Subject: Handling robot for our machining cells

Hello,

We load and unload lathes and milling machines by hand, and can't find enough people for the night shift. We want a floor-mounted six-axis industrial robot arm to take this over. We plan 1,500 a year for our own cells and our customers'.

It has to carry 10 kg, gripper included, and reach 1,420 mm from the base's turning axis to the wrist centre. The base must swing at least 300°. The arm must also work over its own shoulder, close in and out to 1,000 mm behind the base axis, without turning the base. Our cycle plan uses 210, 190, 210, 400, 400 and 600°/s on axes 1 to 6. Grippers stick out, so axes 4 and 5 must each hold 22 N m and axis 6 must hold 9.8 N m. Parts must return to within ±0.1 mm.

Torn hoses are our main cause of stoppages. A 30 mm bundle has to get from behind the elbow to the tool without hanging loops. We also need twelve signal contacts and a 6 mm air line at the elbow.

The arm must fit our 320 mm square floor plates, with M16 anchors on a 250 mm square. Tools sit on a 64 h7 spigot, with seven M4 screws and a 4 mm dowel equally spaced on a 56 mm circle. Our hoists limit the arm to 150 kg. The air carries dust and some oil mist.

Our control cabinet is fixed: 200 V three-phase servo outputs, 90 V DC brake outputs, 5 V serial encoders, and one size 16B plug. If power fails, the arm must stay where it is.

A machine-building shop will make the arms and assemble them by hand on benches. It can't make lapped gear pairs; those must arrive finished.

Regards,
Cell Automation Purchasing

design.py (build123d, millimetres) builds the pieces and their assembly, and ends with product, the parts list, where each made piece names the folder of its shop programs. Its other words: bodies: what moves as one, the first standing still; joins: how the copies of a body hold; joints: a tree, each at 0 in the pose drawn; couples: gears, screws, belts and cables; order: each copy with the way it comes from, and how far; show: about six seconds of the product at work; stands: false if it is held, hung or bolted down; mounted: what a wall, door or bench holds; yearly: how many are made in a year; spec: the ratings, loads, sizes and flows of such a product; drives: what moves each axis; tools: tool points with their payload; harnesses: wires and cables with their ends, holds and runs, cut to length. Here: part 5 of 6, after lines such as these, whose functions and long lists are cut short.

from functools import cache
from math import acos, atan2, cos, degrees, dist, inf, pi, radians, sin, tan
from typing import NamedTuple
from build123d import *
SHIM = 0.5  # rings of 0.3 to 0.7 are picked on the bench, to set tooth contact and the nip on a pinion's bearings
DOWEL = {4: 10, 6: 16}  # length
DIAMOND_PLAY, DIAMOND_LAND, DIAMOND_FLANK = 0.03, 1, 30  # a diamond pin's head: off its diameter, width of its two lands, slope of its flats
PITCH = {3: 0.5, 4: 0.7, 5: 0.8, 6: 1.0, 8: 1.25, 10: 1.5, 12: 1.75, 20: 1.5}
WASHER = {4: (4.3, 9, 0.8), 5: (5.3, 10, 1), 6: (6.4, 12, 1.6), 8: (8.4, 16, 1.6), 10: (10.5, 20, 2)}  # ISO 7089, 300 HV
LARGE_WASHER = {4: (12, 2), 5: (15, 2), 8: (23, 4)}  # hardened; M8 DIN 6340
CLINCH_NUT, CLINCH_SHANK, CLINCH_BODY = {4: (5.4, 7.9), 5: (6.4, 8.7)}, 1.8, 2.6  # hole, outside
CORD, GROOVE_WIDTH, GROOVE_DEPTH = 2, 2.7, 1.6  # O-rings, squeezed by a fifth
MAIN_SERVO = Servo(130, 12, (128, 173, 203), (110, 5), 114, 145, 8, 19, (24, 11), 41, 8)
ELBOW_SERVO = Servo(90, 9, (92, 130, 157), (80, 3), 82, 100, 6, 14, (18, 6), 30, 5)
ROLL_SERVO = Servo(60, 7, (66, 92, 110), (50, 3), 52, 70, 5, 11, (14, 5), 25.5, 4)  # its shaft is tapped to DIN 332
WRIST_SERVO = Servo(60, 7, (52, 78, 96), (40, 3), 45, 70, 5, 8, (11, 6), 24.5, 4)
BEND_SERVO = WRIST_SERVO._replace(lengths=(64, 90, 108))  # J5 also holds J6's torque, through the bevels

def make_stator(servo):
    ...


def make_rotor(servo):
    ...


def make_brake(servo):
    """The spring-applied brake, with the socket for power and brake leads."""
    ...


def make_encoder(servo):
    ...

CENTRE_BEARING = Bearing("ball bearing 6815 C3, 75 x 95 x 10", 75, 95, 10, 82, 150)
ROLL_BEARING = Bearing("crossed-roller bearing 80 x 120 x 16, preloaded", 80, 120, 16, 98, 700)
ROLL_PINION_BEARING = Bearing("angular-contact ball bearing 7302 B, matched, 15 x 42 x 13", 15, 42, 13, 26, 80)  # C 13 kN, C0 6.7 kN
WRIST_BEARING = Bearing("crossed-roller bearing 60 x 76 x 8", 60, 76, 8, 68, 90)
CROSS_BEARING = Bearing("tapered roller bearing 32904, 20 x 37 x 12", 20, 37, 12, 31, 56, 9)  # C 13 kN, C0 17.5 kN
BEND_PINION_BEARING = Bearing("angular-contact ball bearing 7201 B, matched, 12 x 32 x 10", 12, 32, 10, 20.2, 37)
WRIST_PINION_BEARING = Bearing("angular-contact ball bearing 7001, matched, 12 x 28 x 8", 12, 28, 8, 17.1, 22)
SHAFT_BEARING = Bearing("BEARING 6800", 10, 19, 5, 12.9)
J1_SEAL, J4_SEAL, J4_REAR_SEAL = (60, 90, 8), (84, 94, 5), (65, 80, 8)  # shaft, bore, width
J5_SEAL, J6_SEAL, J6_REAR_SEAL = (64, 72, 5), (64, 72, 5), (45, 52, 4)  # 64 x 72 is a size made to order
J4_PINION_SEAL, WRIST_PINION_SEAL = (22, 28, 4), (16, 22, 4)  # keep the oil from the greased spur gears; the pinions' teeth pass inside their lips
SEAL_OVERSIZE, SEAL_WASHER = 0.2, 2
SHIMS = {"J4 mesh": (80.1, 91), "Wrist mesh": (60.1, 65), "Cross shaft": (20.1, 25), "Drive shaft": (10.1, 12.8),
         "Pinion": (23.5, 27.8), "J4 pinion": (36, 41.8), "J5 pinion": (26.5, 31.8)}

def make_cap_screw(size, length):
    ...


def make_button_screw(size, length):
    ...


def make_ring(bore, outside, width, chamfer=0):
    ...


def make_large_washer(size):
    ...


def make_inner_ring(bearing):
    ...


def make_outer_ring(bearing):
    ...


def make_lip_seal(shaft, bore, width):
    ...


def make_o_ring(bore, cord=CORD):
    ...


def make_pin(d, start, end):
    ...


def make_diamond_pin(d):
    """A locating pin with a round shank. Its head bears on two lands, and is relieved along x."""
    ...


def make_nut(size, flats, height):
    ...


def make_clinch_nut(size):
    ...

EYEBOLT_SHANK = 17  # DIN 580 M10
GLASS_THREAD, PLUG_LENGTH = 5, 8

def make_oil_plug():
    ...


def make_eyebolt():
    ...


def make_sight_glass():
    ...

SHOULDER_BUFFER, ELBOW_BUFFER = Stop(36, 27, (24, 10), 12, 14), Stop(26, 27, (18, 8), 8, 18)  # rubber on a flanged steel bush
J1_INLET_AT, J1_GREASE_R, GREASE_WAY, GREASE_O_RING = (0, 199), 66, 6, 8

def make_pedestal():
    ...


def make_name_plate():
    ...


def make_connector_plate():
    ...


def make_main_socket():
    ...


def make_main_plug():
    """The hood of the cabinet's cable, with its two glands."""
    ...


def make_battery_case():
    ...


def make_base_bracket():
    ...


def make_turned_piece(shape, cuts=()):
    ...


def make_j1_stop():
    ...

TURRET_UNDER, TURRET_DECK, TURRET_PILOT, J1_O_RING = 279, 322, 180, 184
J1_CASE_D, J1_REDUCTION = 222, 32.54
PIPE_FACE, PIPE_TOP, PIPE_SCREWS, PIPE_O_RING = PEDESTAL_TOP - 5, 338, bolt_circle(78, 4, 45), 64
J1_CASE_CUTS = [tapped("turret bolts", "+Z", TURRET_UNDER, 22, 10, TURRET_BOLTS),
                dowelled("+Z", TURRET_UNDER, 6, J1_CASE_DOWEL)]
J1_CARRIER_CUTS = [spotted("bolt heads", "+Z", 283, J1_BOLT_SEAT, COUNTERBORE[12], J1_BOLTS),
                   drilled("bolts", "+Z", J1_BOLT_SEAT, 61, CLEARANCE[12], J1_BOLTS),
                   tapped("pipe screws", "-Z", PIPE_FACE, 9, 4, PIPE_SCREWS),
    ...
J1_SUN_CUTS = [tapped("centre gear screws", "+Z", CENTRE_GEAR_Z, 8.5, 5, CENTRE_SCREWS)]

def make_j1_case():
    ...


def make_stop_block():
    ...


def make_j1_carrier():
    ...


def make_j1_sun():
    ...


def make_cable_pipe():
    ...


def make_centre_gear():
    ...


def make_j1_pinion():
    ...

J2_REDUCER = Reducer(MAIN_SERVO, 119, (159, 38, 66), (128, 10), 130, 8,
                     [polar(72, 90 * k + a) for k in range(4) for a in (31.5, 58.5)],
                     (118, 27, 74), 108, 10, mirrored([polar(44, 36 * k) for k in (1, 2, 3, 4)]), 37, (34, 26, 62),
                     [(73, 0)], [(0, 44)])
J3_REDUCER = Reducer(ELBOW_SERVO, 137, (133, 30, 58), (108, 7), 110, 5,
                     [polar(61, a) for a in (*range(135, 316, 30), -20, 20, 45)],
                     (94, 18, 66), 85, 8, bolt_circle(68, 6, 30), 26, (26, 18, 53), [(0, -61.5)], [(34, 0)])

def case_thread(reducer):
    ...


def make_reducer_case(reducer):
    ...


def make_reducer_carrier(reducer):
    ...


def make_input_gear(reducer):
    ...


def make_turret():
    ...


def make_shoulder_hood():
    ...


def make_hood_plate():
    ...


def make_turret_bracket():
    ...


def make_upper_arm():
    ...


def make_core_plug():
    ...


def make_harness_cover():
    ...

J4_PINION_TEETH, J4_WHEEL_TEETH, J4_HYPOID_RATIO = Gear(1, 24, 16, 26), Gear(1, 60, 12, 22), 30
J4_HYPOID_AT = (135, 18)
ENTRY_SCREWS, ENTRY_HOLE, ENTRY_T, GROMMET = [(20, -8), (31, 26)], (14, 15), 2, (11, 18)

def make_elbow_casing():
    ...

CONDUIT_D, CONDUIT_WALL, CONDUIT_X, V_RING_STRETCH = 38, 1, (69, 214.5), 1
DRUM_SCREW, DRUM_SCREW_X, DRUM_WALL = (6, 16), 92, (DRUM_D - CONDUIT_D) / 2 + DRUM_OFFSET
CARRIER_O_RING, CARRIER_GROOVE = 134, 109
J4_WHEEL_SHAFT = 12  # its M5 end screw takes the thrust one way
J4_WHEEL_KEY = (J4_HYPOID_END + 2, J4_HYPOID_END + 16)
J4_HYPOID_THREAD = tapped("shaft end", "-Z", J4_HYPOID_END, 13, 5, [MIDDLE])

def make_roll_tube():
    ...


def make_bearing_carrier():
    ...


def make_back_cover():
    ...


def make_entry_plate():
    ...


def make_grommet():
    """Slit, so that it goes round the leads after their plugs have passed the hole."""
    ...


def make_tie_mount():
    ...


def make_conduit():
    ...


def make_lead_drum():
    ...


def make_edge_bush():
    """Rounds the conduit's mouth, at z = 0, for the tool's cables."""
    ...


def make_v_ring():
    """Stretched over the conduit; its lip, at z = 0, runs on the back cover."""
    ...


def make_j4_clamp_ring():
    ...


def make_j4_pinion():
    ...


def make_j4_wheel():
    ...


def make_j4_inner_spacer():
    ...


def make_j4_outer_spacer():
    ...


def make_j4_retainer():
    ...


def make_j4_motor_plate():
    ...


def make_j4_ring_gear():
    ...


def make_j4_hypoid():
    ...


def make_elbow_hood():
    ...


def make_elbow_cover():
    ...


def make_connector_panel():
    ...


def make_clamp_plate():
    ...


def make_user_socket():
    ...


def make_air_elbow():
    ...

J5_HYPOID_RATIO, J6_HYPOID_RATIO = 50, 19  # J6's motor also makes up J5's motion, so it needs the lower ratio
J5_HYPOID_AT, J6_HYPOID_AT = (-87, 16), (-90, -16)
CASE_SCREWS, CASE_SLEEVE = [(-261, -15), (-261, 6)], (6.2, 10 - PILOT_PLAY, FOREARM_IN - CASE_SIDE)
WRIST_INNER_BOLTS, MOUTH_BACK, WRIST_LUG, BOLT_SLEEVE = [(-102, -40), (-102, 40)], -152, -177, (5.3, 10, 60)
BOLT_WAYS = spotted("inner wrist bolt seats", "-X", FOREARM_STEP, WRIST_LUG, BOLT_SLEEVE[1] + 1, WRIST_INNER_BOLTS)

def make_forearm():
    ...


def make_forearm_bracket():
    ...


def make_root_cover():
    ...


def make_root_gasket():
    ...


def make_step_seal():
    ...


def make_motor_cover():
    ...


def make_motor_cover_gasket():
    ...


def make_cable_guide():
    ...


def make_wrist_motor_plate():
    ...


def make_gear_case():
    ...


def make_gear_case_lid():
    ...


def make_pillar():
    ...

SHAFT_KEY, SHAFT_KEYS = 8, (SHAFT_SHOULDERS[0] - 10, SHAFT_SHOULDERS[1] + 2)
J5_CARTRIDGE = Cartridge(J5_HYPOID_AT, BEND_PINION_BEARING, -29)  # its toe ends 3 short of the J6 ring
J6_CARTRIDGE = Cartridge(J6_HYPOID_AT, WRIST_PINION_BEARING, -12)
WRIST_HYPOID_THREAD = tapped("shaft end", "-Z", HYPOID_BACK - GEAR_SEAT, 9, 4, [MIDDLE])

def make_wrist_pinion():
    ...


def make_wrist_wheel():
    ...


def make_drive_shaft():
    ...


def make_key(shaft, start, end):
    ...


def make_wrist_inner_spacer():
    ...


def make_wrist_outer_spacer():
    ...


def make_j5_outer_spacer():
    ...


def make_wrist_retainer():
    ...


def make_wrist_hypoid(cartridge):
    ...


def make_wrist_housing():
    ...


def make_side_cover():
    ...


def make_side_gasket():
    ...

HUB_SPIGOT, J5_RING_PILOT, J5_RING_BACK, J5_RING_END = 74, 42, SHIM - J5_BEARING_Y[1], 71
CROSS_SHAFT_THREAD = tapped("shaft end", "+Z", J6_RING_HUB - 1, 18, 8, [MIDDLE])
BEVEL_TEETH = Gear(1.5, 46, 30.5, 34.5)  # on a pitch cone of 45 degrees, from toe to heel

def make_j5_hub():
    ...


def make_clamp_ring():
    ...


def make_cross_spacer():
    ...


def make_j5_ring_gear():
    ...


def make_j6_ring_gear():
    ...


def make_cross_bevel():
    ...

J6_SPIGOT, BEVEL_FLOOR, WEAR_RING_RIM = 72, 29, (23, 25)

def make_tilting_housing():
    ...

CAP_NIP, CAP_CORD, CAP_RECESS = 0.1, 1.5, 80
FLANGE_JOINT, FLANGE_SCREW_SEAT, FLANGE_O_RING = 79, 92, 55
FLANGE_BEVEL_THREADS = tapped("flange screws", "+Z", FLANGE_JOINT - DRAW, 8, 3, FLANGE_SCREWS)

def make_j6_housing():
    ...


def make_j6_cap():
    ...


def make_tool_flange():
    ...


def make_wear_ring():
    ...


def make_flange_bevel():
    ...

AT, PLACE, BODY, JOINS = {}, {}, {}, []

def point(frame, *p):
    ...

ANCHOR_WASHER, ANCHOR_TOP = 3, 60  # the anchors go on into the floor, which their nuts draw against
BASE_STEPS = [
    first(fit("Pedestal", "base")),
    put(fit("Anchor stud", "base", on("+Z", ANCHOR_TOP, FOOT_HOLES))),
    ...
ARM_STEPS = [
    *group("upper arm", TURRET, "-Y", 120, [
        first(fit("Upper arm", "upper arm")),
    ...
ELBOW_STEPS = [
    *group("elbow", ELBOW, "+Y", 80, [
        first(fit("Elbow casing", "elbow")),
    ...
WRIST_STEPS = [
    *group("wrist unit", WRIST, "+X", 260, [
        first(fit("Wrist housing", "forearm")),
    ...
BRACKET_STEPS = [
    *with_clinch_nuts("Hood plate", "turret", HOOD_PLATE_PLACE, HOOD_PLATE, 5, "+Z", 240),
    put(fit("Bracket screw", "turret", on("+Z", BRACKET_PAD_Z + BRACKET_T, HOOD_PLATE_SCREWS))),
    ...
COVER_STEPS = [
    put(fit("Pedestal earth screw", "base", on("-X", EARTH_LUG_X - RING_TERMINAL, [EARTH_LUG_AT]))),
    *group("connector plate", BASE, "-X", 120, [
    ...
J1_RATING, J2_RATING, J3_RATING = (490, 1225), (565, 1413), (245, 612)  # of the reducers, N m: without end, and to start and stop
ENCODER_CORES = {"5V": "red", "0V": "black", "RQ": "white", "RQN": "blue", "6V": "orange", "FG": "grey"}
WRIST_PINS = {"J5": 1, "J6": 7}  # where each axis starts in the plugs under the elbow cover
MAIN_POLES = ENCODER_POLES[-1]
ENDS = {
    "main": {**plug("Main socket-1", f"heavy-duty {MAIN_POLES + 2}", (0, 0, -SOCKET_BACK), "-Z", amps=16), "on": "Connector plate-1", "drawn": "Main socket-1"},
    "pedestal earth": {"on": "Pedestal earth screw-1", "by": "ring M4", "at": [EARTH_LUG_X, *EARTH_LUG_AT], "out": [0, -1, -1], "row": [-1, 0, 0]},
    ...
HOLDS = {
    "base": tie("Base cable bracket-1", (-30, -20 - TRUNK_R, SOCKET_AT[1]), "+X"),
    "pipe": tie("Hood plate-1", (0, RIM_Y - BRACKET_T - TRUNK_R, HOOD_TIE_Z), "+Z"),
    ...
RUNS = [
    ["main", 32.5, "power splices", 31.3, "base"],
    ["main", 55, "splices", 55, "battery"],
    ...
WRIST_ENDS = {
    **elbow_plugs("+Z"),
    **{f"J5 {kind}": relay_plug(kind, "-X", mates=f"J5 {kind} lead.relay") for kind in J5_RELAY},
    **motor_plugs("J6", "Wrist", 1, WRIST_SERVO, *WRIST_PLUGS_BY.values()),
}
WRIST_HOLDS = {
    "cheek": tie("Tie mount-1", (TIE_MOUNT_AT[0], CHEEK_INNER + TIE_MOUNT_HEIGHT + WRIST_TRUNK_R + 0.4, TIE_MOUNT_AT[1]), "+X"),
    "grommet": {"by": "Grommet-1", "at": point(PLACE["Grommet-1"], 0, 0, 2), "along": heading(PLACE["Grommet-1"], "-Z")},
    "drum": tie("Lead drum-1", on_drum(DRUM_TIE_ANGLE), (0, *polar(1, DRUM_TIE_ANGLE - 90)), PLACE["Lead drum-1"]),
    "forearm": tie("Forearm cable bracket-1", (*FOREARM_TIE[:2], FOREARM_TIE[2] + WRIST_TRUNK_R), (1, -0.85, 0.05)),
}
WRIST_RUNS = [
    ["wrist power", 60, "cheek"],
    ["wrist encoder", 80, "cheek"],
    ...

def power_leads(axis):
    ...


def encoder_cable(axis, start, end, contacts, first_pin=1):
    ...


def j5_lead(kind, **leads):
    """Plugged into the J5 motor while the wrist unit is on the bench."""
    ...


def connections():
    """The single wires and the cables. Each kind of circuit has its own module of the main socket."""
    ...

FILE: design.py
def wrist_connections():
    wires = [[net, f"wrist power.{pin + k}", f"{axis} power.{1 + k}", *lead]
             for axis, pin in WRIST_PINS.items() for k, (net, *lead) in enumerate(power_leads(axis))]
    cables = [encoder_cable(axis, "wrist encoder", f"{axis} encoder", iter(range(pin, pin + len(ENCODER_CORES)))) for axis, pin in WRIST_PINS.items()]
    return {"wires": wires, "cables": cables}


HARNESSES = [{"name": "Arm harness", "after": "Entry plate screw-2", "ends": ENDS, "holds": HOLDS, "runs": RUNS, **connections()},
             {"name": "Wrist harness", "after": "Entry plate screw-2", "ends": WRIST_ENDS, "holds": WRIST_HOLDS, "runs": WRIST_RUNS, **wrist_connections()},
             j5_lead("power", wires=[[net, f"relay.{pin}", f"motor.{pin}", *lead] for pin, (net, *lead) in enumerate(power_leads("J5"), 1)]),
             j5_lead("encoder", cables=[encoder_cable("J5", "relay", "motor", iter(range(1, len(ENCODER_CORES) + 1)))])]

# ---------------------------------------------------------------- Pieces
YELLOW, YELLOW_PLASTIC, GREY = "#f5d920 paint", "#f5d920 plastic", "#585e66 paint"
BLACK, BLACKENED = "black paint", "blackened steel"
A356, PLATE_ALLOY, NITRILE = "aluminium A356-T6", "aluminium 6061-T6", "rubber NBR"
GEAR_STEEL, SHEET_STEEL = "case-hardening steel 16MnCr5", "steel DC01"
STRONG_SHEET = "mild steel S235"
SERVO_NAME = "AC servo motor 200 V, %s, with 90 V brake and absolute encoder"
MAIN_MOTOR, ELBOW_MOTOR = SERVO_NAME % "8 N m, 4000 rpm, 11 A", SERVO_NAME % "2 N m, 5000 rpm, 3.3 A"
ROLL_MOTOR, WRIST_MOTOR = SERVO_NAME % "1 N m, 5000 rpm, 2.7 A", SERVO_NAME % "0.5 N m, 5000 rpm, 1.5 A"
BEND_MOTOR = SERVO_NAME % "0.9 N m, 5000 rpm, 2.5 A"
J1_UNIT = f"hollow cycloidal reducer with main bearings, {J1_RATING[0]} N m, ratio {J1_REDUCTION}"
J2_UNIT = f"high-torque cycloidal reducer with main bearings, size DA25, {J2_RATING[0]} N m, ratio {J2_REDUCER.ratio}"
J3_UNIT = f"cycloidal reducer with main bearings, {J3_RATING[0]} N m, ratio {J3_REDUCER.ratio}"
J4_SET, J5_SET, J6_SET = (f"hypoid reducer set, {starts * ratio}:{starts} teeth, mean module {module}, offset {abs(at[1])}, {hand}-hand pinion, 16MnCr5 60 HRC, lapped"
                          for ratio, starts, module, at, hand in ((J4_HYPOID_RATIO, 2, 2, J4_HYPOID_AT, "left"), (J5_HYPOID_RATIO, 1, 1.5, J5_HYPOID_AT, "left"),
                                                                  (J6_HYPOID_RATIO, 2, 1.25, J6_HYPOID_AT, "right")))
BEVEL_SET = f"mitre gear on its shaft, {BEVEL_TEETH.teeth} teeth, module {BEVEL_TEETH.module}, 16MnCr5 60 HRC, lapped with its mate: %s"
MAIN_CONNECTOR = f"modular heavy-duty connector with locking levers, size 16B, {MAIN_POLES} poles and earth"
# Cap screws are of class 12.9, and every screw goes in with thread locker; grease and oil are left out


def made(folder, material, finish):
    return {"folder": folder, "material": material, "finish": finish}


def bought(name, finish=BLACKENED, grams=None, threads=None):
    return {word: value for word, value in dict(bought=name, finish=finish, grams=grams, threads=threads).items() if value}


def rubber(name):
    return {"bought": name, "finish": "black rubber", "material": NITRILE}


def o_ring(bore, cord=CORD):
    return rubber(f"ORING {bore:g}x{cord}")


def shim(bore, outside):
    return bought(f"shim ring {bore} x {outside} x {SHIM}", "steel", round(0.003 * (outside**2 - bore**2), 1))


def diamond_pin(d, grams):
    return bought(f"diamond locating pin {d} x {DOWEL[d]}, hardened and ground, shank n6, head {d - DIAMOND_PLAY:g}", "steel", grams)


def bearing_ring(bearing, side):
    inner = (bearing.split**2 - bearing.bore**2) / (bearing.outside**2 - bearing.bore**2)
    return bought(bearing.name, "steel", round(bearing.grams * (inner if side == "inner" else 1 - inner), 1))


def female(cuts):
    return [{"male": False, "d": cut.d, "pitch": PITCH[cut.d], "from": point(place), "to": point(place, 0, 0, -cut.depth)}
            for cut in cuts if cut.kind == "tap" for place in cut.places]


def male(d, pitch, end):
    return [{"male": True, "d": d, "pitch": pitch, "from": [0, 0, 0], "to": [0, 0, end]}]


def nut_thread(d, pitch, end, start=0):
    return [{"male": False, "d": d, "pitch": pitch, "from": [0, 0, start], "to": [0, 0, end]}]


PIECES = {
    "Pedestal": made("pedestal", "cast iron", GREY),
    "Connector plate": made("connector_plate", STRONG_SHEET, GREY),
    "Base cable bracket": made("base_bracket", SHEET_STEEL, "zinc steel"),
    "J1 stop": made("j1_stop", "alloy steel 42CrMo4", BLACKENED),
    "J1 stop block": made("stop_block", "structural steel S355", BLACKENED),
    "Cable pipe": made("cable_pipe", "steel C45", "steel"),
    "Centre gear": made("centre_gear", GEAR_STEEL, "steel"),
    "J1 pinion": made("j1_pinion", GEAR_STEEL, "steel"),
    "Turret": made("turret", A356, YELLOW),
    "Shoulder hood": made("shoulder_hood", "ABS", YELLOW_PLASTIC),
    "Hood plate": made("hood_plate", STRONG_SHEET, YELLOW),
    "Turret cable bracket": made("turret_bracket", STRONG_SHEET, YELLOW),
    "Upper arm": made("upper_arm", A356, YELLOW),
    "Harness cover": made("harness_cover", STRONG_SHEET, YELLOW),
    "Elbow casing": made("elbow_casing", A356, YELLOW),
    "Roll tube": made("roll_tube", "alloy steel 42CrMo4", "steel"),
    "J4 clamp ring": made("j4_clamp_ring", STRONG_SHEET, "steel"),
    "Bearing carrier": made("bearing_carrier", PLATE_ALLOY, "aluminium"),
    "Gearbox back cover": made("back_cover", SHEET_STEEL, BLACK),
    "Cable entry plate": made("entry_plate", SHEET_STEEL, BLACK),
    "J4 spur pinion": made("j4_pinion", GEAR_STEEL, "steel"),
    "J4 spur wheel": made("j4_wheel", GEAR_STEEL, "steel"),
    "J4 inner spacer": made("j4_inner_spacer", "steel C45", "steel"),
    "J4 outer spacer": made("j4_outer_spacer", "steel C45", "steel"),
    "J4 bearing retainer": made("j4_retainer", "steel C45", "steel"),
    "J4 motor plate": made("j4_motor_plate", PLATE_ALLOY, "black anodised aluminium"),
    "Elbow hood": made("elbow_hood", "ABS", YELLOW_PLASTIC),
    "Elbow cover": made("elbow_cover", STRONG_SHEET, YELLOW),
    "Connector panel": made("connector_panel", STRONG_SHEET, YELLOW),
    "Elbow clamp plate": made("clamp_plate", STRONG_SHEET, YELLOW),
    "Forearm": made("forearm", A356, YELLOW),
    "Conduit": made("conduit", "stainless steel 304", "steel"),
    "Forearm cable bracket": made("forearm_bracket", SHEET_STEEL, "zinc steel"),
    "Forearm root cover": made("root_cover", "aluminium A356", YELLOW),  # it carries no load, so it stays as cast
    "Root cover gasket": made("root_gasket", NITRILE, "black rubber"),
    "Step seal": made("step_seal", NITRILE, "black rubber"),
    "Forearm motor cover": made("motor_cover", "aluminium 5052-H32", YELLOW),
    "Motor cover gasket": made("motor_cover_gasket", NITRILE, "black rubber"),
    "Cable guide": made("cable_guide", "ABS", YELLOW_PLASTIC),
    "Wrist motor plate": made("wrist_motor_plate", PLATE_ALLOY, YELLOW),
    "J6 gear case": made("gear_case", PLATE_ALLOY, "aluminium"),
    "J6 gear case lid": made("gear_case_lid", PLATE_ALLOY, "aluminium"),
    "Gear case pillar": made("pillar", "steel C45", "steel"),
    "Wrist spur pinion": made("wrist_pinion", GEAR_STEEL, "steel"),
    "Wrist spur wheel": made("wrist_wheel", GEAR_STEEL, "steel"),
    "Drive shaft": made("drive_shaft", "steel C45", "steel"),
    "Wrist inner spacer": made("wrist_inner_spacer", "steel C45", "steel"),
    "Wrist outer spacer": made("wrist_outer_spacer", "steel C45", "steel"),
    "J5 outer spacer": made("j5_outer_spacer", "steel C45", "steel"),
    "Wrist bearing retainer": made("wrist_retainer", STRONG_SHEET, "steel"),
    "Wrist housing": made("wrist_housing", A356, YELLOW),
    "Wrist side cover": made("side_cover", PLATE_ALLOY, YELLOW),
    "Side cover gasket": made("side_gasket", NITRILE, "black rubber"),
    "J5 hub": made("j5_hub", "steel C45", YELLOW),
    "Bearing clamp ring": made("clamp_ring", "steel C45", "steel"),
    "Cross shaft spacer": made("cross_spacer", "steel C45", "steel"),
    "Tilting housing": made("tilting_housing", A356, YELLOW),
    "J6 bearing housing": made("j6_housing", "steel C45", BLACKENED),
    "J6 bearing cap": made("j6_cap", "steel C45", BLACKENED),
    "Tool flange": made("tool_flange", "steel C45", BLACKENED),
    "Wear ring": made("wear_ring", "PTFE", "white plastic"),
    "Lead drum": made("lead_drum", PLATE_ALLOY, "black anodised aluminium"),
    "Main motor stator": bought(MAIN_MOTOR, BLACK, 5200),
    "Main motor rotor": bought(MAIN_MOTOR, "steel", 2000, female([MAIN_SERVO.end_thread])),
    "Main motor brake": bought(MAIN_MOTOR, BLACK, 2100),
    "Main motor encoder": bought(MAIN_MOTOR, "#c0281e plastic", 300),
    "J3 motor stator": bought(ELBOW_MOTOR, BLACK, 2050),
    "J3 motor rotor": bought(ELBOW_MOTOR, "steel", 700, female([ELBOW_SERVO.end_thread])),
    "J3 motor brake": bought(ELBOW_MOTOR, BLACK, 900),
    "J3 motor encoder": bought(ELBOW_MOTOR, "#c0281e plastic", 150),
    "J4 motor stator": bought(ROLL_MOTOR, BLACK, 950),
    "J4 motor rotor": bought(ROLL_MOTOR, "steel", 250, female([ROLL_SERVO.end_thread])),
    "J4 motor brake": bought(ROLL_MOTOR, BLACK, 400),
    "J4 motor encoder": bought(ROLL_MOTOR, "#c0281e plastic", 60),
    "J5 motor stator": bought(BEND_MOTOR, BLACK, 920),
    "J5 motor rotor": bought(BEND_MOTOR, "steel", 240, female([BEND_SERVO.end_thread])),
    "J5 motor brake": bought(BEND_MOTOR, BLACK, 400),
    "J5 motor encoder": bought(BEND_MOTOR, "#c0281e plastic", 60),
    "Wrist motor stator": bought(WRIST_MOTOR, BLACK, 750),
    "Wrist motor rotor": bought(WRIST_MOTOR, "steel", 190, female([WRIST_SERVO.end_thread])),
    "Wrist motor brake": bought(WRIST_MOTOR, BLACK, 400),
    "Wrist motor encoder": bought(WRIST_MOTOR, "#c0281e plastic", 60),
    "J1 reducer case": bought(J1_UNIT, BLACKENED, 6900, female(J1_CASE_CUTS)),
    "J1 reducer carrier": bought(J1_UNIT, BLACKENED, 7700, female(J1_CARRIER_CUTS)),
    "J1 reducer sun": bought(J1_UNIT, "steel", 700, female(J1_SUN_CUTS)),
    "J2 reducer case": bought(J2_UNIT, BLACKENED, 2000, female([case_thread(J2_REDUCER)])),
    "J2 reducer carrier": bought(J2_UNIT, "steel", 4300),
    "J2 reducer input gear": bought(J2_UNIT, "steel", 200),

    "J3 reducer case": bought(J3_UNIT, BLACKENED, 1550, female([case_thread(J3_REDUCER)])),
    "J3 reducer carrier": bought(J3_UNIT, "steel", 2250),
    "J3 reducer input gear": bought(J3_UNIT, "steel", 90),
    "J4 ring gear": bought(J4_SET, "steel", 560),
    "J4 hypoid pinion": bought(J4_SET, "steel", 105, female([J4_HYPOID_THREAD])),
    "J5 ring gear": bought(J5_SET, "steel", 195),
    "J5 hypoid pinion": bought(J5_SET, "steel", 75, female([WRIST_HYPOID_THREAD])),
    "J6 ring gear": bought(J6_SET, "steel", 110),
    "J6 hypoid pinion": bought(J6_SET, "steel", 90, female([WRIST_HYPOID_THREAD])),
    "Cross bevel gear": bought(BEVEL_SET % "splined", "steel", 340, female([CROSS_SHAFT_THREAD])),
    "Flange bevel gear": bought(BEVEL_SET % "hollow", "steel", 570, female([FLANGE_BEVEL_THREADS])),
    "Centre bearing inner ring": bearing_ring(CENTRE_BEARING, "inner"),
    "Centre bearing outer ring": bearing_ring(CENTRE_BEARING, "outer"),
    "J4 bearing inner ring": bearing_ring(ROLL_BEARING, "inner"),
    "J4 bearing outer ring": bearing_ring(ROLL_BEARING, "outer"),
    "J4 pinion bearing inner ring": bearing_ring(ROLL_PINION_BEARING, "inner"),
    "J4 pinion bearing outer ring": bearing_ring(ROLL_PINION_BEARING, "outer"),
    "Crossed roller bearing inner ring": bearing_ring(WRIST_BEARING, "inner"),
    "Crossed roller bearing outer ring": bearing_ring(WRIST_BEARING, "outer"),
    "Cross shaft bearing inner ring": bearing_ring(CROSS_BEARING, "inner"),
    "Cross shaft bearing outer ring": bearing_ring(CROSS_BEARING, "outer"),
    "J5 pinion bearing inner ring": bearing_ring(BEND_PINION_BEARING, "inner"),
    "J5 pinion bearing outer ring": bearing_ring(BEND_PINION_BEARING, "outer"),
    "Wrist pinion bearing inner ring": bearing_ring(WRIST_PINION_BEARING, "inner"),
    "Wrist pinion bearing outer ring": bearing_ring(WRIST_PINION_BEARING, "outer"),
    "Shaft bearing inner ring": bearing_ring(SHAFT_BEARING, "inner"),
    "Shaft bearing outer ring": bearing_ring(SHAFT_BEARING, "outer"),
    "J1 lip seal": rubber("lip seal %g x %g x %g, NBR" % J1_SEAL),
    "J4 lip seal": rubber("lip seal %g x %g x %g, NBR" % J4_SEAL),
    "J4 rear lip seal": rubber("lip seal %g x %g x %g, NBR" % J4_REAR_SEAL),
    "Conduit V-ring": rubber(f"V-ring seal V-{CONDUIT_D}A, NBR"),
    "Conduit edge bush": {**bought("push-in edge bush for tube 38 x 1, PA6", "black plastic"), "material": "PA6"},
    "J4 pinion lip seal": rubber("lip seal %g x %g x %g, NBR" % J4_PINION_SEAL),
    "Wrist pinion lip seal": rubber("lip seal %g x %g x %g, NBR" % WRIST_PINION_SEAL),
    "J5 lip seal": rubber("lip seal %g x %g x %g, NBR" % J5_SEAL),
    "J6 lip seal": rubber("lip seal %g x %g x %g, NBR" % J6_SEAL),
    "J6 rear lip seal": rubber("lip seal %g x %g x %g, NBR" % J6_REAR_SEAL),
    "Pipe O-ring": o_ring(PIPE_O_RING),
    "Grease way O-ring": o_ring(GREASE_O_RING),
    "J1 reducer O-ring": o_ring(J1_O_RING),
    "J2 case O-ring": o_ring(J2_REDUCER.o_ring),
    "J2 carrier O-ring": o_ring(J2_REDUCER.carrier_o_ring),
    "J3 case O-ring": o_ring(J3_REDUCER.o_ring),
    "J3 carrier O-ring": o_ring(J3_REDUCER.carrier_o_ring),
    "Carrier O-ring": o_ring(CARRIER_O_RING),
    "Hub O-ring": o_ring(HUB_SPIGOT),
    "J6 housing O-ring": o_ring(J6_SPIGOT),
    "J6 cap O-ring": o_ring(WRIST_BEARING.outside, CAP_CORD),
    "Flange O-ring": o_ring(FLANGE_O_RING),
    "Main motor O-ring": o_ring(MAIN_SERVO.o_ring),
    "J3 motor O-ring": o_ring(ELBOW_SERVO.o_ring),
    "J4 motor O-ring": o_ring(ROLL_SERVO.o_ring),
    "J5 motor O-ring": o_ring(BEND_SERVO.o_ring),
    "Wrist motor O-ring": o_ring(WRIST_SERVO.o_ring),
    "Main socket": bought(MAIN_CONNECTOR, "#9aa0a4 paint", 320),
    "Main plug": bought(MAIN_CONNECTOR, "#9aa0a4 paint", 480),
    "Battery case": bought("capped battery case with four alkaline C cells, 6 V, and a 0.5 A fuse", "black plastic", 360),
    "Name plate": bought("self-adhesive aluminium rating plate 64 x 28", "aluminium", 2.5),
    "User socket": bought("round panel socket for tool signals, 12 poles, with cap", "#2b4a78 plastic", 35, male(22, 1, -9)),
    "User socket nut": bought("panel nut M22x1", "zinc steel", 8, nut_thread(22, 1, 4)),
    "Air elbow": bought("bulkhead push-in elbow for 6 mm hose", "white plastic", 25, male(12, 1, -10)),
    "Air elbow nut": bought("panel nut M12x1", "zinc steel", 4, nut_thread(12, 1, 4)),
    "Eyebolt": bought("lifting eyebolt M10, 230 kg", "zinc steel", 90, male(10, 1.5, -EYEBOLT_SHANK)),
    "Sight glass": bought("oil sight glass M20x1.5", "black plastic", 8, male(20, 1.5, -GLASS_THREAD)),
    "Oil plug": bought("taper plug with hexagon socket", BLACKENED, 3, male(8, PITCH[8], -PLUG_LENGTH)),
    "Sealing bolt M8": bought("low-head screw plug M8x10 with a sealing ring under its head", BLACKENED, 7, male(8, PITCH[8], -10)),
    "Sealing bolt M6": bought("low-head screw plug M6x6 with a sealing ring under its head", BLACKENED, 3, male(6, PITCH[6], -6)),
    "Seal washer": bought("steel washer M12 with a bonded sealing lip", "zinc steel", 2),
    "J4 mesh shim": shim(*SHIMS["J4 mesh"]),
    "Wrist mesh shim": shim(*SHIMS["Wrist mesh"]),
    "Cross shaft shim": shim(*SHIMS["Cross shaft"]),
    "Drive shaft shim": shim(*SHIMS["Drive shaft"]),
    "Pinion shim": shim(*SHIMS["Pinion"]),
    "J4 pinion shim": shim(*SHIMS["J4 pinion"]),
    "J5 pinion shim": shim(*SHIMS["J5 pinion"]),
    "Buffer": bought("stop buffer 36 x 27 on a flanged steel bush", BLACK, 130),
    "Elbow buffer": bought("stop buffer 26 x 27 on a flanged steel bush", BLACK, 65),
    "Core plug": rubber("blanking plug 45, NBR"),
    "Bolt way plug": rubber(f"blanking plug {BOLT_WAYS.d}, NBR"),
    "Grommet": rubber("slit cable grommet %g x %g, NBR" % GROMMET),
    "Tie mount": {**bought("screw-on cable tie mount 16 x 10 x 7, PA6", "black plastic"), "material": "PA6"},
    "Anchor stud": bought(f"ROD M16x{ANCHOR_TOP}", "zinc steel"),
    "Anchor washer": bought("ISO7089 M16", "zinc steel"),
    "Anchor nut": bought("ISO4032 M16", "zinc steel"),
    "Wrist dowel": bought("ISO2338 4x24", "steel"),
    "Case dowel": bought("ISO2338 4x10", "steel"),
    "Dowel 4": bought("ISO2338 4x10", "steel"),
    "Diamond dowel 4": diamond_pin(4, 0.8),
    "Dowel 6": diamond_pin(6, 2.7),
    "J4 wheel key": bought("parallel key DIN 6885 A 4 x 4 x 14", "steel", 1.6),
    "Shaft key": bought("parallel key DIN 6885 A 2 x 2 x 8", "steel", 0.2),
    "Gear washer M4": bought("hardened washer 4.3 x 12 x 2", "steel", 1.5),
    "Wide gear washer M4": bought("hardened washer 4.3 x 15 x 2", "steel", 2.5),
    "Gear washer M5": bought("hardened washer 5.3 x 15 x 2", "steel", 2.4),
    "Gear washer M8": bought("hardened washer DIN 6340 M8", "steel", 11),
    "Washer M4": bought("ISO7089 M4"),
    "Washer M5": bought("ISO7089 M5"),
    "Washer M6": bought("ISO7089 M6"),
    "Washer M8": bought("ISO7089 M8"),
    "Washer M10": bought("ISO7089 M10"),
    "Wrist bolt sleeve": bought("steel spacer sleeve %g x %g x %g" % BOLT_SLEEVE, "zinc steel", 27),
    "Gear case sleeve": bought("steel spacer sleeve %g x %.0f x %g" % CASE_SLEEVE, "zinc steel", 3.7),
    "Clinch nut M4": bought("self-clinching nut M4", "zinc steel", 0.8, nut_thread(4, PITCH[4], CLINCH_BODY, -CLINCH_SHANK)),
    "Clinch nut M5": bought("self-clinching nut M5", "zinc steel", 1, nut_thread(5, PITCH[5], CLINCH_BODY, -CLINCH_SHANK)),
    "Pipe screw": bought("ISO4762 M4x10"),
    "J1 reducer bolt": bought("ISO4762 M12x80"),
    "Stop bolt": bought("ISO4762 M12x55"),
    "Stop block screw": bought("ISO4762 M10x35"),
    "Centre gear screw": bought("ISO4762 M5x16"),
    "Turret bolt": bought("ISO4762 M10x50"),
    "Buffer bolt": bought("ISO4762 M12x45"),
    "Elbow buffer bolt": bought("ISO4762 M8x40"),
    "Socket screw": bought("ISO4762 M4x8"),
    "Base bracket screw": bought("ISO4762 M4x6"),
    "Earth screw": bought("ISO4762 M4x5"),
    "Pedestal earth screw": bought("ISO4762 M4x8"),
    "Arm earth screw": bought("ISO4762 M4x8"),
    "Cheek screw": bought("ISO4762 M4x30"),
    "Connector plate screw": bought("ISO4762 M5x12"),
    "J2 carrier bolt": bought("ISO4762 M10x55"),
    "J3 carrier bolt": bought("ISO4762 M8x55"),
    "J2 case bolt": bought("ISO4762 M8x50"),
    "J2 draw bolt": bought("ISO4762 M8x40"),
    "Main motor screw": bought("ISO4762 M8x25"),
    "Gear screw M8": bought("ISO4762 M8x20"),
    "Gear screw M5": bought("ISO4762 M5x14"),
    "Gear screw M4": bought("ISO4762 M4x10"),
    "Ring gear screw": bought("ISO4762 M4x20"),
    "Carrier screw": bought("ISO4762 M4x14"),
    "Retainer screw": bought("ISO4762 M4x12"),
    "J4 retainer screw": bought("ISO4762 M4x14"),
    "J4 plate screw": bought("ISO4762 M5x16"),
    "Small motor screw": bought("ISO4762 M5x14"),
    "J3 case bolt": bought("ISO4762 M5x40"),
    "J3 draw bolt": bought("ISO4762 M5x35"),
    "J3 motor screw": bought("ISO4762 M6x18"),
    "Forearm bolt": bought("ISO4762 M6x40"),
    "J5 ring screw": bought("ISO4762 M4x10"),
    "J6 motor screw": bought("ISO4762 M5x25"),
    "Pillar bolt": bought("ISO4762 M5x60"),
    "Wrist plate screw": bought("ISO4762 M5x20"),
    "Side cover screw": bought("ISO4762 M4x10"),
    "Wrist bolt": bought("ISO4762 M5x35"),
    "Long wrist bolt": bought("ISO4762 M5x120"),
    "Blanking screw": bought("ISO4762 M5x6"),
    "Small blanking screw": bought("ISO4762 M4x6"),
    "Tilting housing screw": bought("ISO4762 M4x16"),
    "Flange screw": bought("ISO4762 M3x20"),
    "J6 housing screw": bought("ISO4762 M3x35"),
    "Bracket screw": bought("ISO4762 M6x12"),
    "Entry plate screw": bought("ISO4762 M4x8"),
    "Forearm bracket screw": bought("ISO4762 M4x8"),
    "Harness cover screw": bought("ISO4762 M8x16"),
    "Elbow cover screw": bought("ISO4762 M4x8"),
    "Guide screw": bought("ISO4762 M4x50"),
    "Guide tail screw": bought("ISO4762 M4x10"),
    "Motor cover screw": bought("ISO4762 M5x10"),
    "Root cover rear screw": bought("ISO4762 M5x16"),
    "Root cover front screw": bought("ISO4762 M5x30"),
    "Drum set screw": bought("ISO4026 M%gx%g" % DRUM_SCREW),
    "Clamp ring screw": bought("ISO7380 M3x8"),
    "J4 clamp screw": bought("ISO7380 M4x14"),
    "Back cover screw": bought("ISO7380 M4x10"),
    "Elbow hood screw": bought("ISO7380 M4x10"),
    "Tie mount screw": bought("ISO7380 M4x8"),
    "Gear case screw": bought("ISO7380 M5x20"),
    "Pillar screw": bought("ISO7380 M5x16"),
    "Forearm blanking screw": bought("ISO7380 M5x6"),
    "Shoulder hood screw": bought("ISO7380 M5x8"),
}

if __name__ == "__main__":
    assembly = Compound(children=[
        *[place * make_pedestal() for place in AT["Pedestal"]],  # Pedestal
        *[place * make_connector_plate() for place in AT["Connector plate"]],  # Connector plate
        *[place * make_base_bracket() for place in AT["Base cable bracket"]],  # Base cable bracket
        *[place * make_j1_stop() for place in AT["J1 stop"]],  # J1 stop
        *[place * make_stop_block() for place in AT["J1 stop block"]],  # J1 stop block
        *[place * make_cable_pipe() for place in AT["Cable pipe"]],  # Cable pipe
        *[place * make_centre_gear() for place in AT["Centre gear"]],  # Centre gear
        *[place * make_j1_pinion() for place in AT["J1 pinion"]],  # J1 pinion
        *[place * make_turret() for place in AT["Turret"]],  # Turret
        *[place * make_shoulder_hood() for place in AT["Shoulder hood"]],  # Shoulder hood
        *[place * make_hood_plate() for place in AT["Hood plate"]],  # Hood plate
        *[place * make_turret_bracket() for place in AT["Turret cable bracket"]],  # Turret cable bracket
        *[place * make_upper_arm() for place in AT["Upper arm"]],  # Upper arm
        *[place * make_harness_cover() for place in AT["Harness cover"]],  # Harness cover
        *[place * make_elbow_casing() for place in AT["Elbow casing"]],  # Elbow casing
        *[place * make_roll_tube() for place in AT["Roll tube"]],  # Roll tube
        *[place * make_j4_clamp_ring() for place in AT["J4 clamp ring"]],  # J4 clamp ring
        *[place * make_bearing_carrier() for place in AT["Bearing carrier"]],  # Bearing carrier
        *[place * make_back_cover() for place in AT["Gearbox back cover"]],  # Gearbox back cover
        *[place * make_entry_plate() for place in AT["Cable entry plate"]],  # Cable entry plate
        *[place * make_j4_pinion() for place in AT["J4 spur pinion"]],  # J4 spur pinion
        *[place * make_j4_wheel() for place in AT["J4 spur wheel"]],  # J4 spur wheel
        *[place * make_j4_inner_spacer() for place in AT["J4 inner spacer"]],  # J4 inner spacer
        *[place * make_j4_outer_spacer() for place in AT["J4 outer spacer"]],  # J4 outer spacer
        *[place * make_j4_retainer() for place in AT["J4 bearing retainer"]],  # J4 bearing retainer
        *[place * make_j4_motor_plate() for place in AT["J4 motor plate"]],  # J4 motor plate
        *[place * make_elbow_hood() for place in AT["Elbow hood"]],  # Elbow hood
        *[place * make_elbow_cover() for place in AT["Elbow cover"]],  # Elbow cover
        *[place * make_connector_panel() for place in AT["Connector panel"]],  # Connector panel
        *[place * make_clamp_plate() for place in AT["Elbow clamp plate"]],  # Elbow clamp plate
        *[place * make_forearm() for place in AT["Forearm"]],  # Forearm
        *[place * make_conduit() for place in AT["Conduit"]],  # Conduit
        *[place * make_forearm_bracket() for place in AT["Forearm cable bracket"]],  # Forearm cable bracket
        *[place * make_root_cover() for place in AT["Forearm root cover"]],  # Forearm root cover
        *[place * make_root_gasket() for place in AT["Root cover gasket"]],  # Root cover gasket
        *[place * make_step_seal() for place in AT["Step seal"]],  # Step seal
        *[place * make_motor_cover() for place in AT["Forearm motor cover"]],  # Forearm motor cover
        *[place * make_motor_cover_gasket() for place in AT["Motor cover gasket"]],  # Motor cover gasket
        *[place * make_cable_guide() for place in AT["Cable guide"]],  # Cable guide
        *[place * make_wrist_motor_plate() for place in AT["Wrist motor plate"]],  # Wrist motor plate
        *[place * make_gear_case() for place in AT["J6 gear case"]],  # J6 gear case
        *[place * make_gear_case_lid() for place in AT["J6 gear case lid"]],  # J6 gear case lid
        *[place * make_pillar() for place in AT["Gear case pillar"]],  # Gear case pillar
        *[place * make_wrist_pinion() for place in AT["Wrist spur pinion"]],  # Wrist spur pinion
        *[place * make_wrist_wheel() for place in AT["Wrist spur wheel"]],  # Wrist spur wheel
        *[place * make_drive_shaft() for place in AT["Drive shaft"]],  # Drive shaft
        *[place * make_wrist_inner_spacer() for place in AT["Wrist inner spacer"]],  # Wrist inner spacer
        *[place * make_wrist_outer_spacer() for place in AT["Wrist outer spacer"]],  # Wrist outer spacer
        *[place * make_j5_outer_spacer() for place in AT["J5 outer spacer"]],  # J5 outer spacer
        *[place * make_wrist_retainer() for place in AT["Wrist bearing retainer"]],  # Wrist bearing retainer
        *[place * make_wrist_housing() for place in AT["Wrist housing"]],  # Wrist housing
        *[place * make_side_cover() for place in AT["Wrist side cover"]],  # Wrist side cover
        *[place * make_side_gasket() for place in AT["Side cover gasket"]],  # Side cover gasket
        *[place * make_j5_hub() for place in AT["J5 hub"]],  # J5 hub
        *[place * make_clamp_ring() for place in AT["Bearing clamp ring"]],  # Bearing clamp ring
        *[place * make_cross_spacer() for place in AT["Cross shaft spacer"]],  # Cross shaft spacer
        *[place * make_tilting_housing() for place in AT["Tilting housing"]],  # Tilting housing
        *[place * make_j6_housing() for place in AT["J6 bearing housing"]],  # J6 bearing housing
        *[place * make_j6_cap() for place in AT["J6 bearing cap"]],  # J6 bearing cap
        *[place * make_tool_flange() for place in AT["Tool flange"]],  # Tool flange
        *[place * make_wear_ring() for place in AT["Wear ring"]],  # Wear ring
        *[place * make_lead_drum() for place in AT["Lead drum"]],  # Lead drum
        *[place * make_stator(MAIN_SERVO) for place in AT["Main motor stator"]],  # Main motor stator
        *[place * make_rotor(MAIN_SERVO) for place in AT["Main motor rotor"]],  # Main motor rotor
        *[place * make_brake(MAIN_SERVO) for place in AT["Main motor brake"]],  # Main motor brake
        *[place * make_encoder(MAIN_SERVO) for place in AT["Main motor encoder"]],  # Main motor encoder
        *[place * make_stator(ELBOW_SERVO) for place in AT["J3 motor stator"]],  # J3 motor stator
        *[place * make_rotor(ELBOW_SERVO) for place in AT["J3 motor rotor"]],  # J3 motor rotor
        *[place * make_brake(ELBOW_SERVO) for place in AT["J3 motor brake"]],  # J3 motor brake
        *[place * make_encoder(ELBOW_SERVO) for place in AT["J3 motor encoder"]],  # J3 motor encoder
        *[place * make_stator(ROLL_SERVO) for place in AT["J4 motor stator"]],  # J4 motor stator
        *[place * make_rotor(ROLL_SERVO) for place in AT["J4 motor rotor"]],  # J4 motor rotor
        *[place * make_brake(ROLL_SERVO) for place in AT["J4 motor brake"]],  # J4 motor brake
        *[place * make_encoder(ROLL_SERVO) for place in AT["J4 motor encoder"]],  # J4 motor encoder
        *[place * make_stator(BEND_SERVO) for place in AT["J5 motor stator"]],  # J5 motor stator
        *[place * make_rotor(BEND_SERVO) for place in AT["J5 motor rotor"]],  # J5 motor rotor
        *[place * make_brake(BEND_SERVO) for place in AT["J5 motor brake"]],  # J5 motor brake
        *[place * make_encoder(BEND_SERVO) for place in AT["J5 motor encoder"]],  # J5 motor encoder
        *[place * make_stator(WRIST_SERVO) for place in AT["Wrist motor stator"]],  # Wrist motor stator
        *[place * make_rotor(WRIST_SERVO) for place in AT["Wrist motor rotor"]],  # Wrist motor rotor
        *[place * make_brake(WRIST_SERVO) for place in AT["Wrist motor brake"]],  # Wrist motor brake
        *[place * make_encoder(WRIST_SERVO) for place in AT["Wrist motor encoder"]],  # Wrist motor encoder
        *[place * make_j1_case() for place in AT["J1 reducer case"]],  # J1 reducer case
        *[place * make_j1_carrier() for place in AT["J1 reducer carrier"]],  # J1 reducer carrier
        *[place * make_j1_sun() for place in AT["J1 reducer sun"]],  # J1 reducer sun
        *[place * make_reducer_case(J2_REDUCER) for place in AT["J2 reducer case"]],  # J2 reducer case
        *[place * make_reducer_carrier(J2_REDUCER) for place in AT["J2 reducer carrier"]],  # J2 reducer carrier
        *[place * make_input_gear(J2_REDUCER) for place in AT["J2 reducer input gear"]],  # J2 reducer input gear
        *[place * make_reducer_case(J3_REDUCER) for place in AT["J3 reducer case"]],  # J3 reducer case
        *[place * make_reducer_carrier(J3_REDUCER) for place in AT["J3 reducer carrier"]],  # J3 reducer carrier
        *[place * make_input_gear(J3_REDUCER) for place in AT["J3 reducer input gear"]],  # J3 reducer input gear
        *[place * make_j4_ring_gear() for place in AT["J4 ring gear"]],  # J4 ring gear
        *[place * make_j4_hypoid() for place in AT["J4 hypoid pinion"]],  # J4 hypoid pinion
        *[place * make_j5_ring_gear() for place in AT["J5 ring gear"]],  # J5 ring gear
        *[place * make_wrist_hypoid(J5_CARTRIDGE) for place in AT["J5 hypoid pinion"]],  # J5 hypoid pinion
        *[place * make_j6_ring_gear() for place in AT["J6 ring gear"]],  # J6 ring gear
        *[place * make_wrist_hypoid(J6_CARTRIDGE) for place in AT["J6 hypoid pinion"]],  # J6 hypoid pinion
        *[place * make_cross_bevel() for place in AT["Cross bevel gear"]],  # Cross bevel gear
        *[place * make_flange_bevel() for place in AT["Flange bevel gear"]],  # Flange bevel gear
        *[place * make_inner_ring(CENTRE_BEARING) for place in AT["Centre bearing inner ring"]],  # Centre bearing inner ring
        *[place * make_outer_ring(CENTRE_BEARING) for place in AT["Centre bearing outer ring"]],  # Centre bearing outer ring
        *[place * make_inner_ring(ROLL_BEARING) for place in AT["J4 bearing inner ring"]],  # J4 bearing inner ring
        *[place * make_outer_ring(ROLL_BEARING) for place in AT["J4 bearing outer ring"]],  # J4 bearing outer ring
        *[place * make_inner_ring(ROLL_PINION_BEARING) for place in AT["J4 pinion bearing inner ring"]],  # J4 pinion bearing inner ring
        *[place * make_outer_ring(ROLL_PINION_BEARING) for place in AT["J4 pinion bearing outer ring"]],  # J4 pinion bearing outer ring
        *[place * make_inner_ring(WRIST_BEARING) for place in AT["Crossed roller bearing inner ring"]],  # Crossed roller bearing inner ring
        *[place * make_outer_ring(WRIST_BEARING) for place in AT["Crossed roller bearing outer ring"]],  # Crossed roller bearing outer ring
        *[place * make_inner_ring(CROSS_BEARING) for place in AT["Cross shaft bearing inner ring"]],  # Cross shaft bearing inner ring
        *[place * make_outer_ring(CROSS_BEARING) for place in AT["Cross shaft bearing outer ring"]],  # Cross shaft bearing outer ring
        *[place * make_inner_ring(BEND_PINION_BEARING) for place in AT["J5 pinion bearing inner ring"]],  # J5 pinion bearing inner ring
        *[place * make_outer_ring(BEND_PINION_BEARING) for place in AT["J5 pinion bearing outer ring"]],  # J5 pinion bearing outer ring
        *[place * make_inner_ring(WRIST_PINION_BEARING) for place in AT["Wrist pinion bearing inner ring"]],  # Wrist pinion bearing inner ring
        *[place * make_outer_ring(WRIST_PINION_BEARING) for place in AT["Wrist pinion bearing outer ring"]],  # Wrist pinion bearing outer ring
        *[place * make_inner_ring(SHAFT_BEARING) for place in AT["Shaft bearing inner ring"]],  # Shaft bearing inner ring
        *[place * make_outer_ring(SHAFT_BEARING) for place in AT["Shaft bearing outer ring"]],  # Shaft bearing outer ring
        *[place * make_lip_seal(*J1_SEAL) for place in AT["J1 lip seal"]],  # J1 lip seal
        *[place * make_lip_seal(*J4_SEAL) for place in AT["J4 lip seal"]],  # J4 lip seal
        *[place * make_lip_seal(*J4_REAR_SEAL) for place in AT["J4 rear lip seal"]],  # J4 rear lip seal
        *[place * make_v_ring() for place in AT["Conduit V-ring"]],  # Conduit V-ring
        *[place * make_edge_bush() for place in AT["Conduit edge bush"]],  # Conduit edge bush
        *[place * make_lip_seal(*J4_PINION_SEAL) for place in AT["J4 pinion lip seal"]],  # J4 pinion lip seal
        *[place * make_lip_seal(*WRIST_PINION_SEAL) for place in AT["Wrist pinion lip seal"]],  # Wrist pinion lip seal
        *[place * make_lip_seal(*J5_SEAL) for place in AT["J5 lip seal"]],  # J5 lip seal
        *[place * make_lip_seal(*J6_SEAL) for place in AT["J6 lip seal"]],  # J6 lip seal
        *[place * make_lip_seal(*J6_REAR_SEAL) for place in AT["J6 rear lip seal"]],  # J6 rear lip seal
        *[place * make_o_ring(PIPE_O_RING) for place in AT["Pipe O-ring"]],  # Pipe O-ring
        *[place * make_o_ring(GREASE_O_RING) for place in AT["Grease way O-ring"]],  # Grease way O-ring
        *[place * make_o_ring(J1_O_RING) for place in AT["J1 reducer O-ring"]],  # J1 reducer O-ring
        *[place * make_o_ring(J2_REDUCER.o_ring) for place in AT["J2 case O-ring"]],  # J2 case O-ring
        *[place * make_o_ring(J2_REDUCER.carrier_o_ring) for place in AT["J2 carrier O-ring"]],  # J2 carrier O-ring
        *[place * make_o_ring(J3_REDUCER.o_ring) for place in AT["J3 case O-ring"]],  # J3 case O-ring
        *[place * make_o_ring(J3_REDUCER.carrier_o_ring) for place in AT["J3 carrier O-ring"]],  # J3 carrier O-ring
        *[place * make_o_ring(CARRIER_O_RING) for place in AT["Carrier O-ring"]],  # Carrier O-ring
        *[place * make_o_ring(HUB_SPIGOT) for place in AT["Hub O-ring"]],  # Hub O-ring
        *[place * make_o_ring(J6_SPIGOT) for place in AT["J6 housing O-ring"]],  # J6 housing O-ring
        *[place * make_o_ring(WRIST_BEARING.outside, CAP_CORD) for place in AT["J6 cap O-ring"]],  # J6 cap O-ring
        *[place * make_o_ring(FLANGE_O_RING) for place in AT["Flange O-ring"]],  # Flange O-ring
        *[place * make_o_ring(MAIN_SERVO.o_ring) for place in AT["Main motor O-ring"]],  # Main motor O-ring
        *[place * make_o_ring(ELBOW_SERVO.o_ring) for place in AT["J3 motor O-ring"]],  # J3 motor O-ring
        *[place * make_o_ring(ROLL_SERVO.o_ring) for place in AT["J4 motor O-ring"]],  # J4 motor O-ring
        *[place * make_o_ring(BEND_SERVO.o_ring) for place in AT["J5 motor O-ring"]],  # J5 motor O-ring
        *[place * make_o_ring(WRIST_SERVO.o_ring) for place in AT["Wrist motor O-ring"]],  # Wrist motor O-ring
        *[place * make_main_socket() for place in AT["Main socket"]],  # Main socket
        *[place * make_main_plug() for place in AT["Main plug"]],  # Main plug
        *[place * make_battery_case() for place in AT["Battery case"]],  # Battery case
        *[place * make_name_plate() for place in AT["Name plate"]],  # Name plate
        *[place * make_user_socket() for place in AT["User socket"]],  # User socket
        *[place * make_nut(22, 27, 4) for place in AT["User socket nut"]],  # User socket nut
        *[place * make_air_elbow() for place in AT["Air elbow"]],  # Air elbow
        *[place * make_nut(12, 17, 4) for place in AT["Air elbow nut"]],  # Air elbow nut
        *[place * make_eyebolt() for place in AT["Eyebolt"]],  # Eyebolt
        *[place * make_sight_glass() for place in AT["Sight glass"]],  # Sight glass
        *[place * make_oil_plug() for place in AT["Oil plug"]],  # Oil plug
        *[place * make_button_screw(8, 10) for place in AT["Sealing bolt M8"]],  # Sealing bolt M8
        *[place * make_button_screw(6, 6) for place in AT["Sealing bolt M6"]],  # Sealing bolt M6
        *[place * make_ring(12.1, 18, SEAL_WASHER) for place in AT["Seal washer"]],  # Seal washer
        *[place * make_ring(*SHIMS["J4 mesh"], SHIM) for place in AT["J4 mesh shim"]],  # J4 mesh shim
        *[place * make_ring(*SHIMS["Wrist mesh"], SHIM) for place in AT["Wrist mesh shim"]],  # Wrist mesh shim
        *[place * make_ring(*SHIMS["Cross shaft"], SHIM) for place in AT["Cross shaft shim"]],  # Cross shaft shim
        *[place * make_ring(*SHIMS["Drive shaft"], SHIM) for place in AT["Drive shaft shim"]],  # Drive shaft shim
        *[place * make_ring(*SHIMS["Pinion"], SHIM) for place in AT["Pinion shim"]],  # Pinion shim
        *[place * make_ring(*SHIMS["J4 pinion"], SHIM) for place in AT["J4 pinion shim"]],  # J4 pinion shim
        *[place * make_ring(*SHIMS["J5 pinion"], SHIM) for place in AT["J5 pinion shim"]],  # J5 pinion shim
        *[place * make_turned_piece(SHOULDER_BUFFER.shape) for place in AT["Buffer"]],  # Buffer
        *[place * make_turned_piece(ELBOW_BUFFER.shape) for place in AT["Elbow buffer"]],  # Elbow buffer
        *[place * make_core_plug() for place in AT["Core plug"]],  # Core plug
        *[place * make_pin(BOLT_WAYS.d + 2 * SEAL_OVERSIZE, -7, 0) for place in AT["Bolt way plug"]],  # Bolt way plug
        *[place * make_grommet() for place in AT["Grommet"]],  # Grommet
        *[place * make_tie_mount() for place in AT["Tie mount"]],  # Tie mount
        *[place * make_pin(16, -ANCHOR_TOP, 0) for place in AT["Anchor stud"]],  # Anchor stud
        *[place * make_ring(17, 30, ANCHOR_WASHER) for place in AT["Anchor washer"]],  # Anchor washer
        *[place * make_nut(16, 24, 14.8) for place in AT["Anchor nut"]],  # Anchor nut
        *[place * make_pin(4, 0, 24) for place in AT["Wrist dowel"]],  # Wrist dowel
        *[place * make_pin(4, 0, 10) for place in AT["Case dowel"]],  # Case dowel
        *[place * make_pin(4, 0, DOWEL[4]) for place in AT["Dowel 4"]],  # Dowel 4
        *[place * make_diamond_pin(4) for place in AT["Diamond dowel 4"]],  # Diamond dowel 4
        *[place * make_diamond_pin(6) for place in AT["Dowel 6"]],  # Dowel 6
        *[place * make_key(J4_WHEEL_SHAFT, *J4_WHEEL_KEY) for place in AT["J4 wheel key"]],  # J4 wheel key
        *[place * make_key(8, 0, SHAFT_KEY) for place in AT["Shaft key"]],  # Shaft key
        *[place * make_large_washer(4) for place in AT["Gear washer M4"]],  # Gear washer M4
        *[place * make_ring(WASHER[4][0], *LARGE_WASHER[5]) for place in AT["Wide gear washer M4"]],  # Wide gear washer M4
        *[place * make_large_washer(5) for place in AT["Gear washer M5"]],  # Gear washer M5

        *[place * make_large_washer(8) for place in AT["Gear washer M8"]],  # Gear washer M8
        *[place * make_ring(*WASHER[4]) for place in AT["Washer M4"]],  # Washer M4
        *[place * make_ring(*WASHER[5]) for place in AT["Washer M5"]],  # Washer M5
        *[place * make_ring(*WASHER[6]) for place in AT["Washer M6"]],  # Washer M6
        *[place * make_ring(*WASHER[8]) for place in AT["Washer M8"]],  # Washer M8
        *[place * make_ring(*WASHER[10]) for place in AT["Washer M10"]],  # Washer M10
        *[place * make_ring(*BOLT_SLEEVE) for place in AT["Wrist bolt sleeve"]],  # Wrist bolt sleeve
        *[place * make_ring(*CASE_SLEEVE, 0.3) for place in AT["Gear case sleeve"]],  # Gear case sleeve
        *[place * make_clinch_nut(4) for place in AT["Clinch nut M4"]],  # Clinch nut M4
        *[place * make_clinch_nut(5) for place in AT["Clinch nut M5"]],  # Clinch nut M5
        *[place * make_cap_screw(4, 10) for place in AT["Pipe screw"]],  # Pipe screw
        *[place * make_cap_screw(12, 80) for place in AT["J1 reducer bolt"]],  # J1 reducer bolt
        *[place * make_cap_screw(12, 55) for place in AT["Stop bolt"]],  # Stop bolt
        *[place * make_cap_screw(10, 35) for place in AT["Stop block screw"]],  # Stop block screw
        *[place * make_cap_screw(5, 16) for place in AT["Centre gear screw"]],  # Centre gear screw
        *[place * make_cap_screw(10, 50) for place in AT["Turret bolt"]],  # Turret bolt
        *[place * make_cap_screw(12, 45) for place in AT["Buffer bolt"]],  # Buffer bolt
        *[place * make_cap_screw(8, 40) for place in AT["Elbow buffer bolt"]],  # Elbow buffer bolt
        *[place * make_cap_screw(4, 8) for place in AT["Socket screw"]],  # Socket screw
        *[place * make_cap_screw(4, 6) for place in AT["Base bracket screw"]],  # Base bracket screw
        *[place * make_cap_screw(4, 5) for place in AT["Earth screw"]],  # Earth screw
        *[place * make_cap_screw(4, 8) for place in AT["Pedestal earth screw"]],  # Pedestal earth screw
        *[place * make_cap_screw(4, 8) for place in AT["Arm earth screw"]],  # Arm earth screw
        *[place * make_cap_screw(4, 30) for place in AT["Cheek screw"]],  # Cheek screw
        *[place * make_cap_screw(5, 12) for place in AT["Connector plate screw"]],  # Connector plate screw
        *[place * make_cap_screw(10, 55) for place in AT["J2 carrier bolt"]],  # J2 carrier bolt
        *[place * make_cap_screw(8, 55) for place in AT["J3 carrier bolt"]],  # J3 carrier bolt
        *[place * make_cap_screw(8, 50) for place in AT["J2 case bolt"]],  # J2 case bolt
        *[place * make_cap_screw(8, 40) for place in AT["J2 draw bolt"]],  # J2 draw bolt
        *[place * make_cap_screw(8, 25) for place in AT["Main motor screw"]],  # Main motor screw
        *[place * make_cap_screw(8, 20) for place in AT["Gear screw M8"]],  # Gear screw M8
        *[place * make_cap_screw(5, 14) for place in AT["Gear screw M5"]],  # Gear screw M5
        *[place * make_cap_screw(4, 10) for place in AT["Gear screw M4"]],  # Gear screw M4
        *[place * make_cap_screw(4, 20) for place in AT["Ring gear screw"]],  # Ring gear screw
        *[place * make_cap_screw(4, 14) for place in AT["Carrier screw"]],  # Carrier screw
        *[place * make_cap_screw(4, 12) for place in AT["Retainer screw"]],  # Retainer screw
        *[place * make_cap_screw(4, 14) for place in AT["J4 retainer screw"]],  # J4 retainer screw
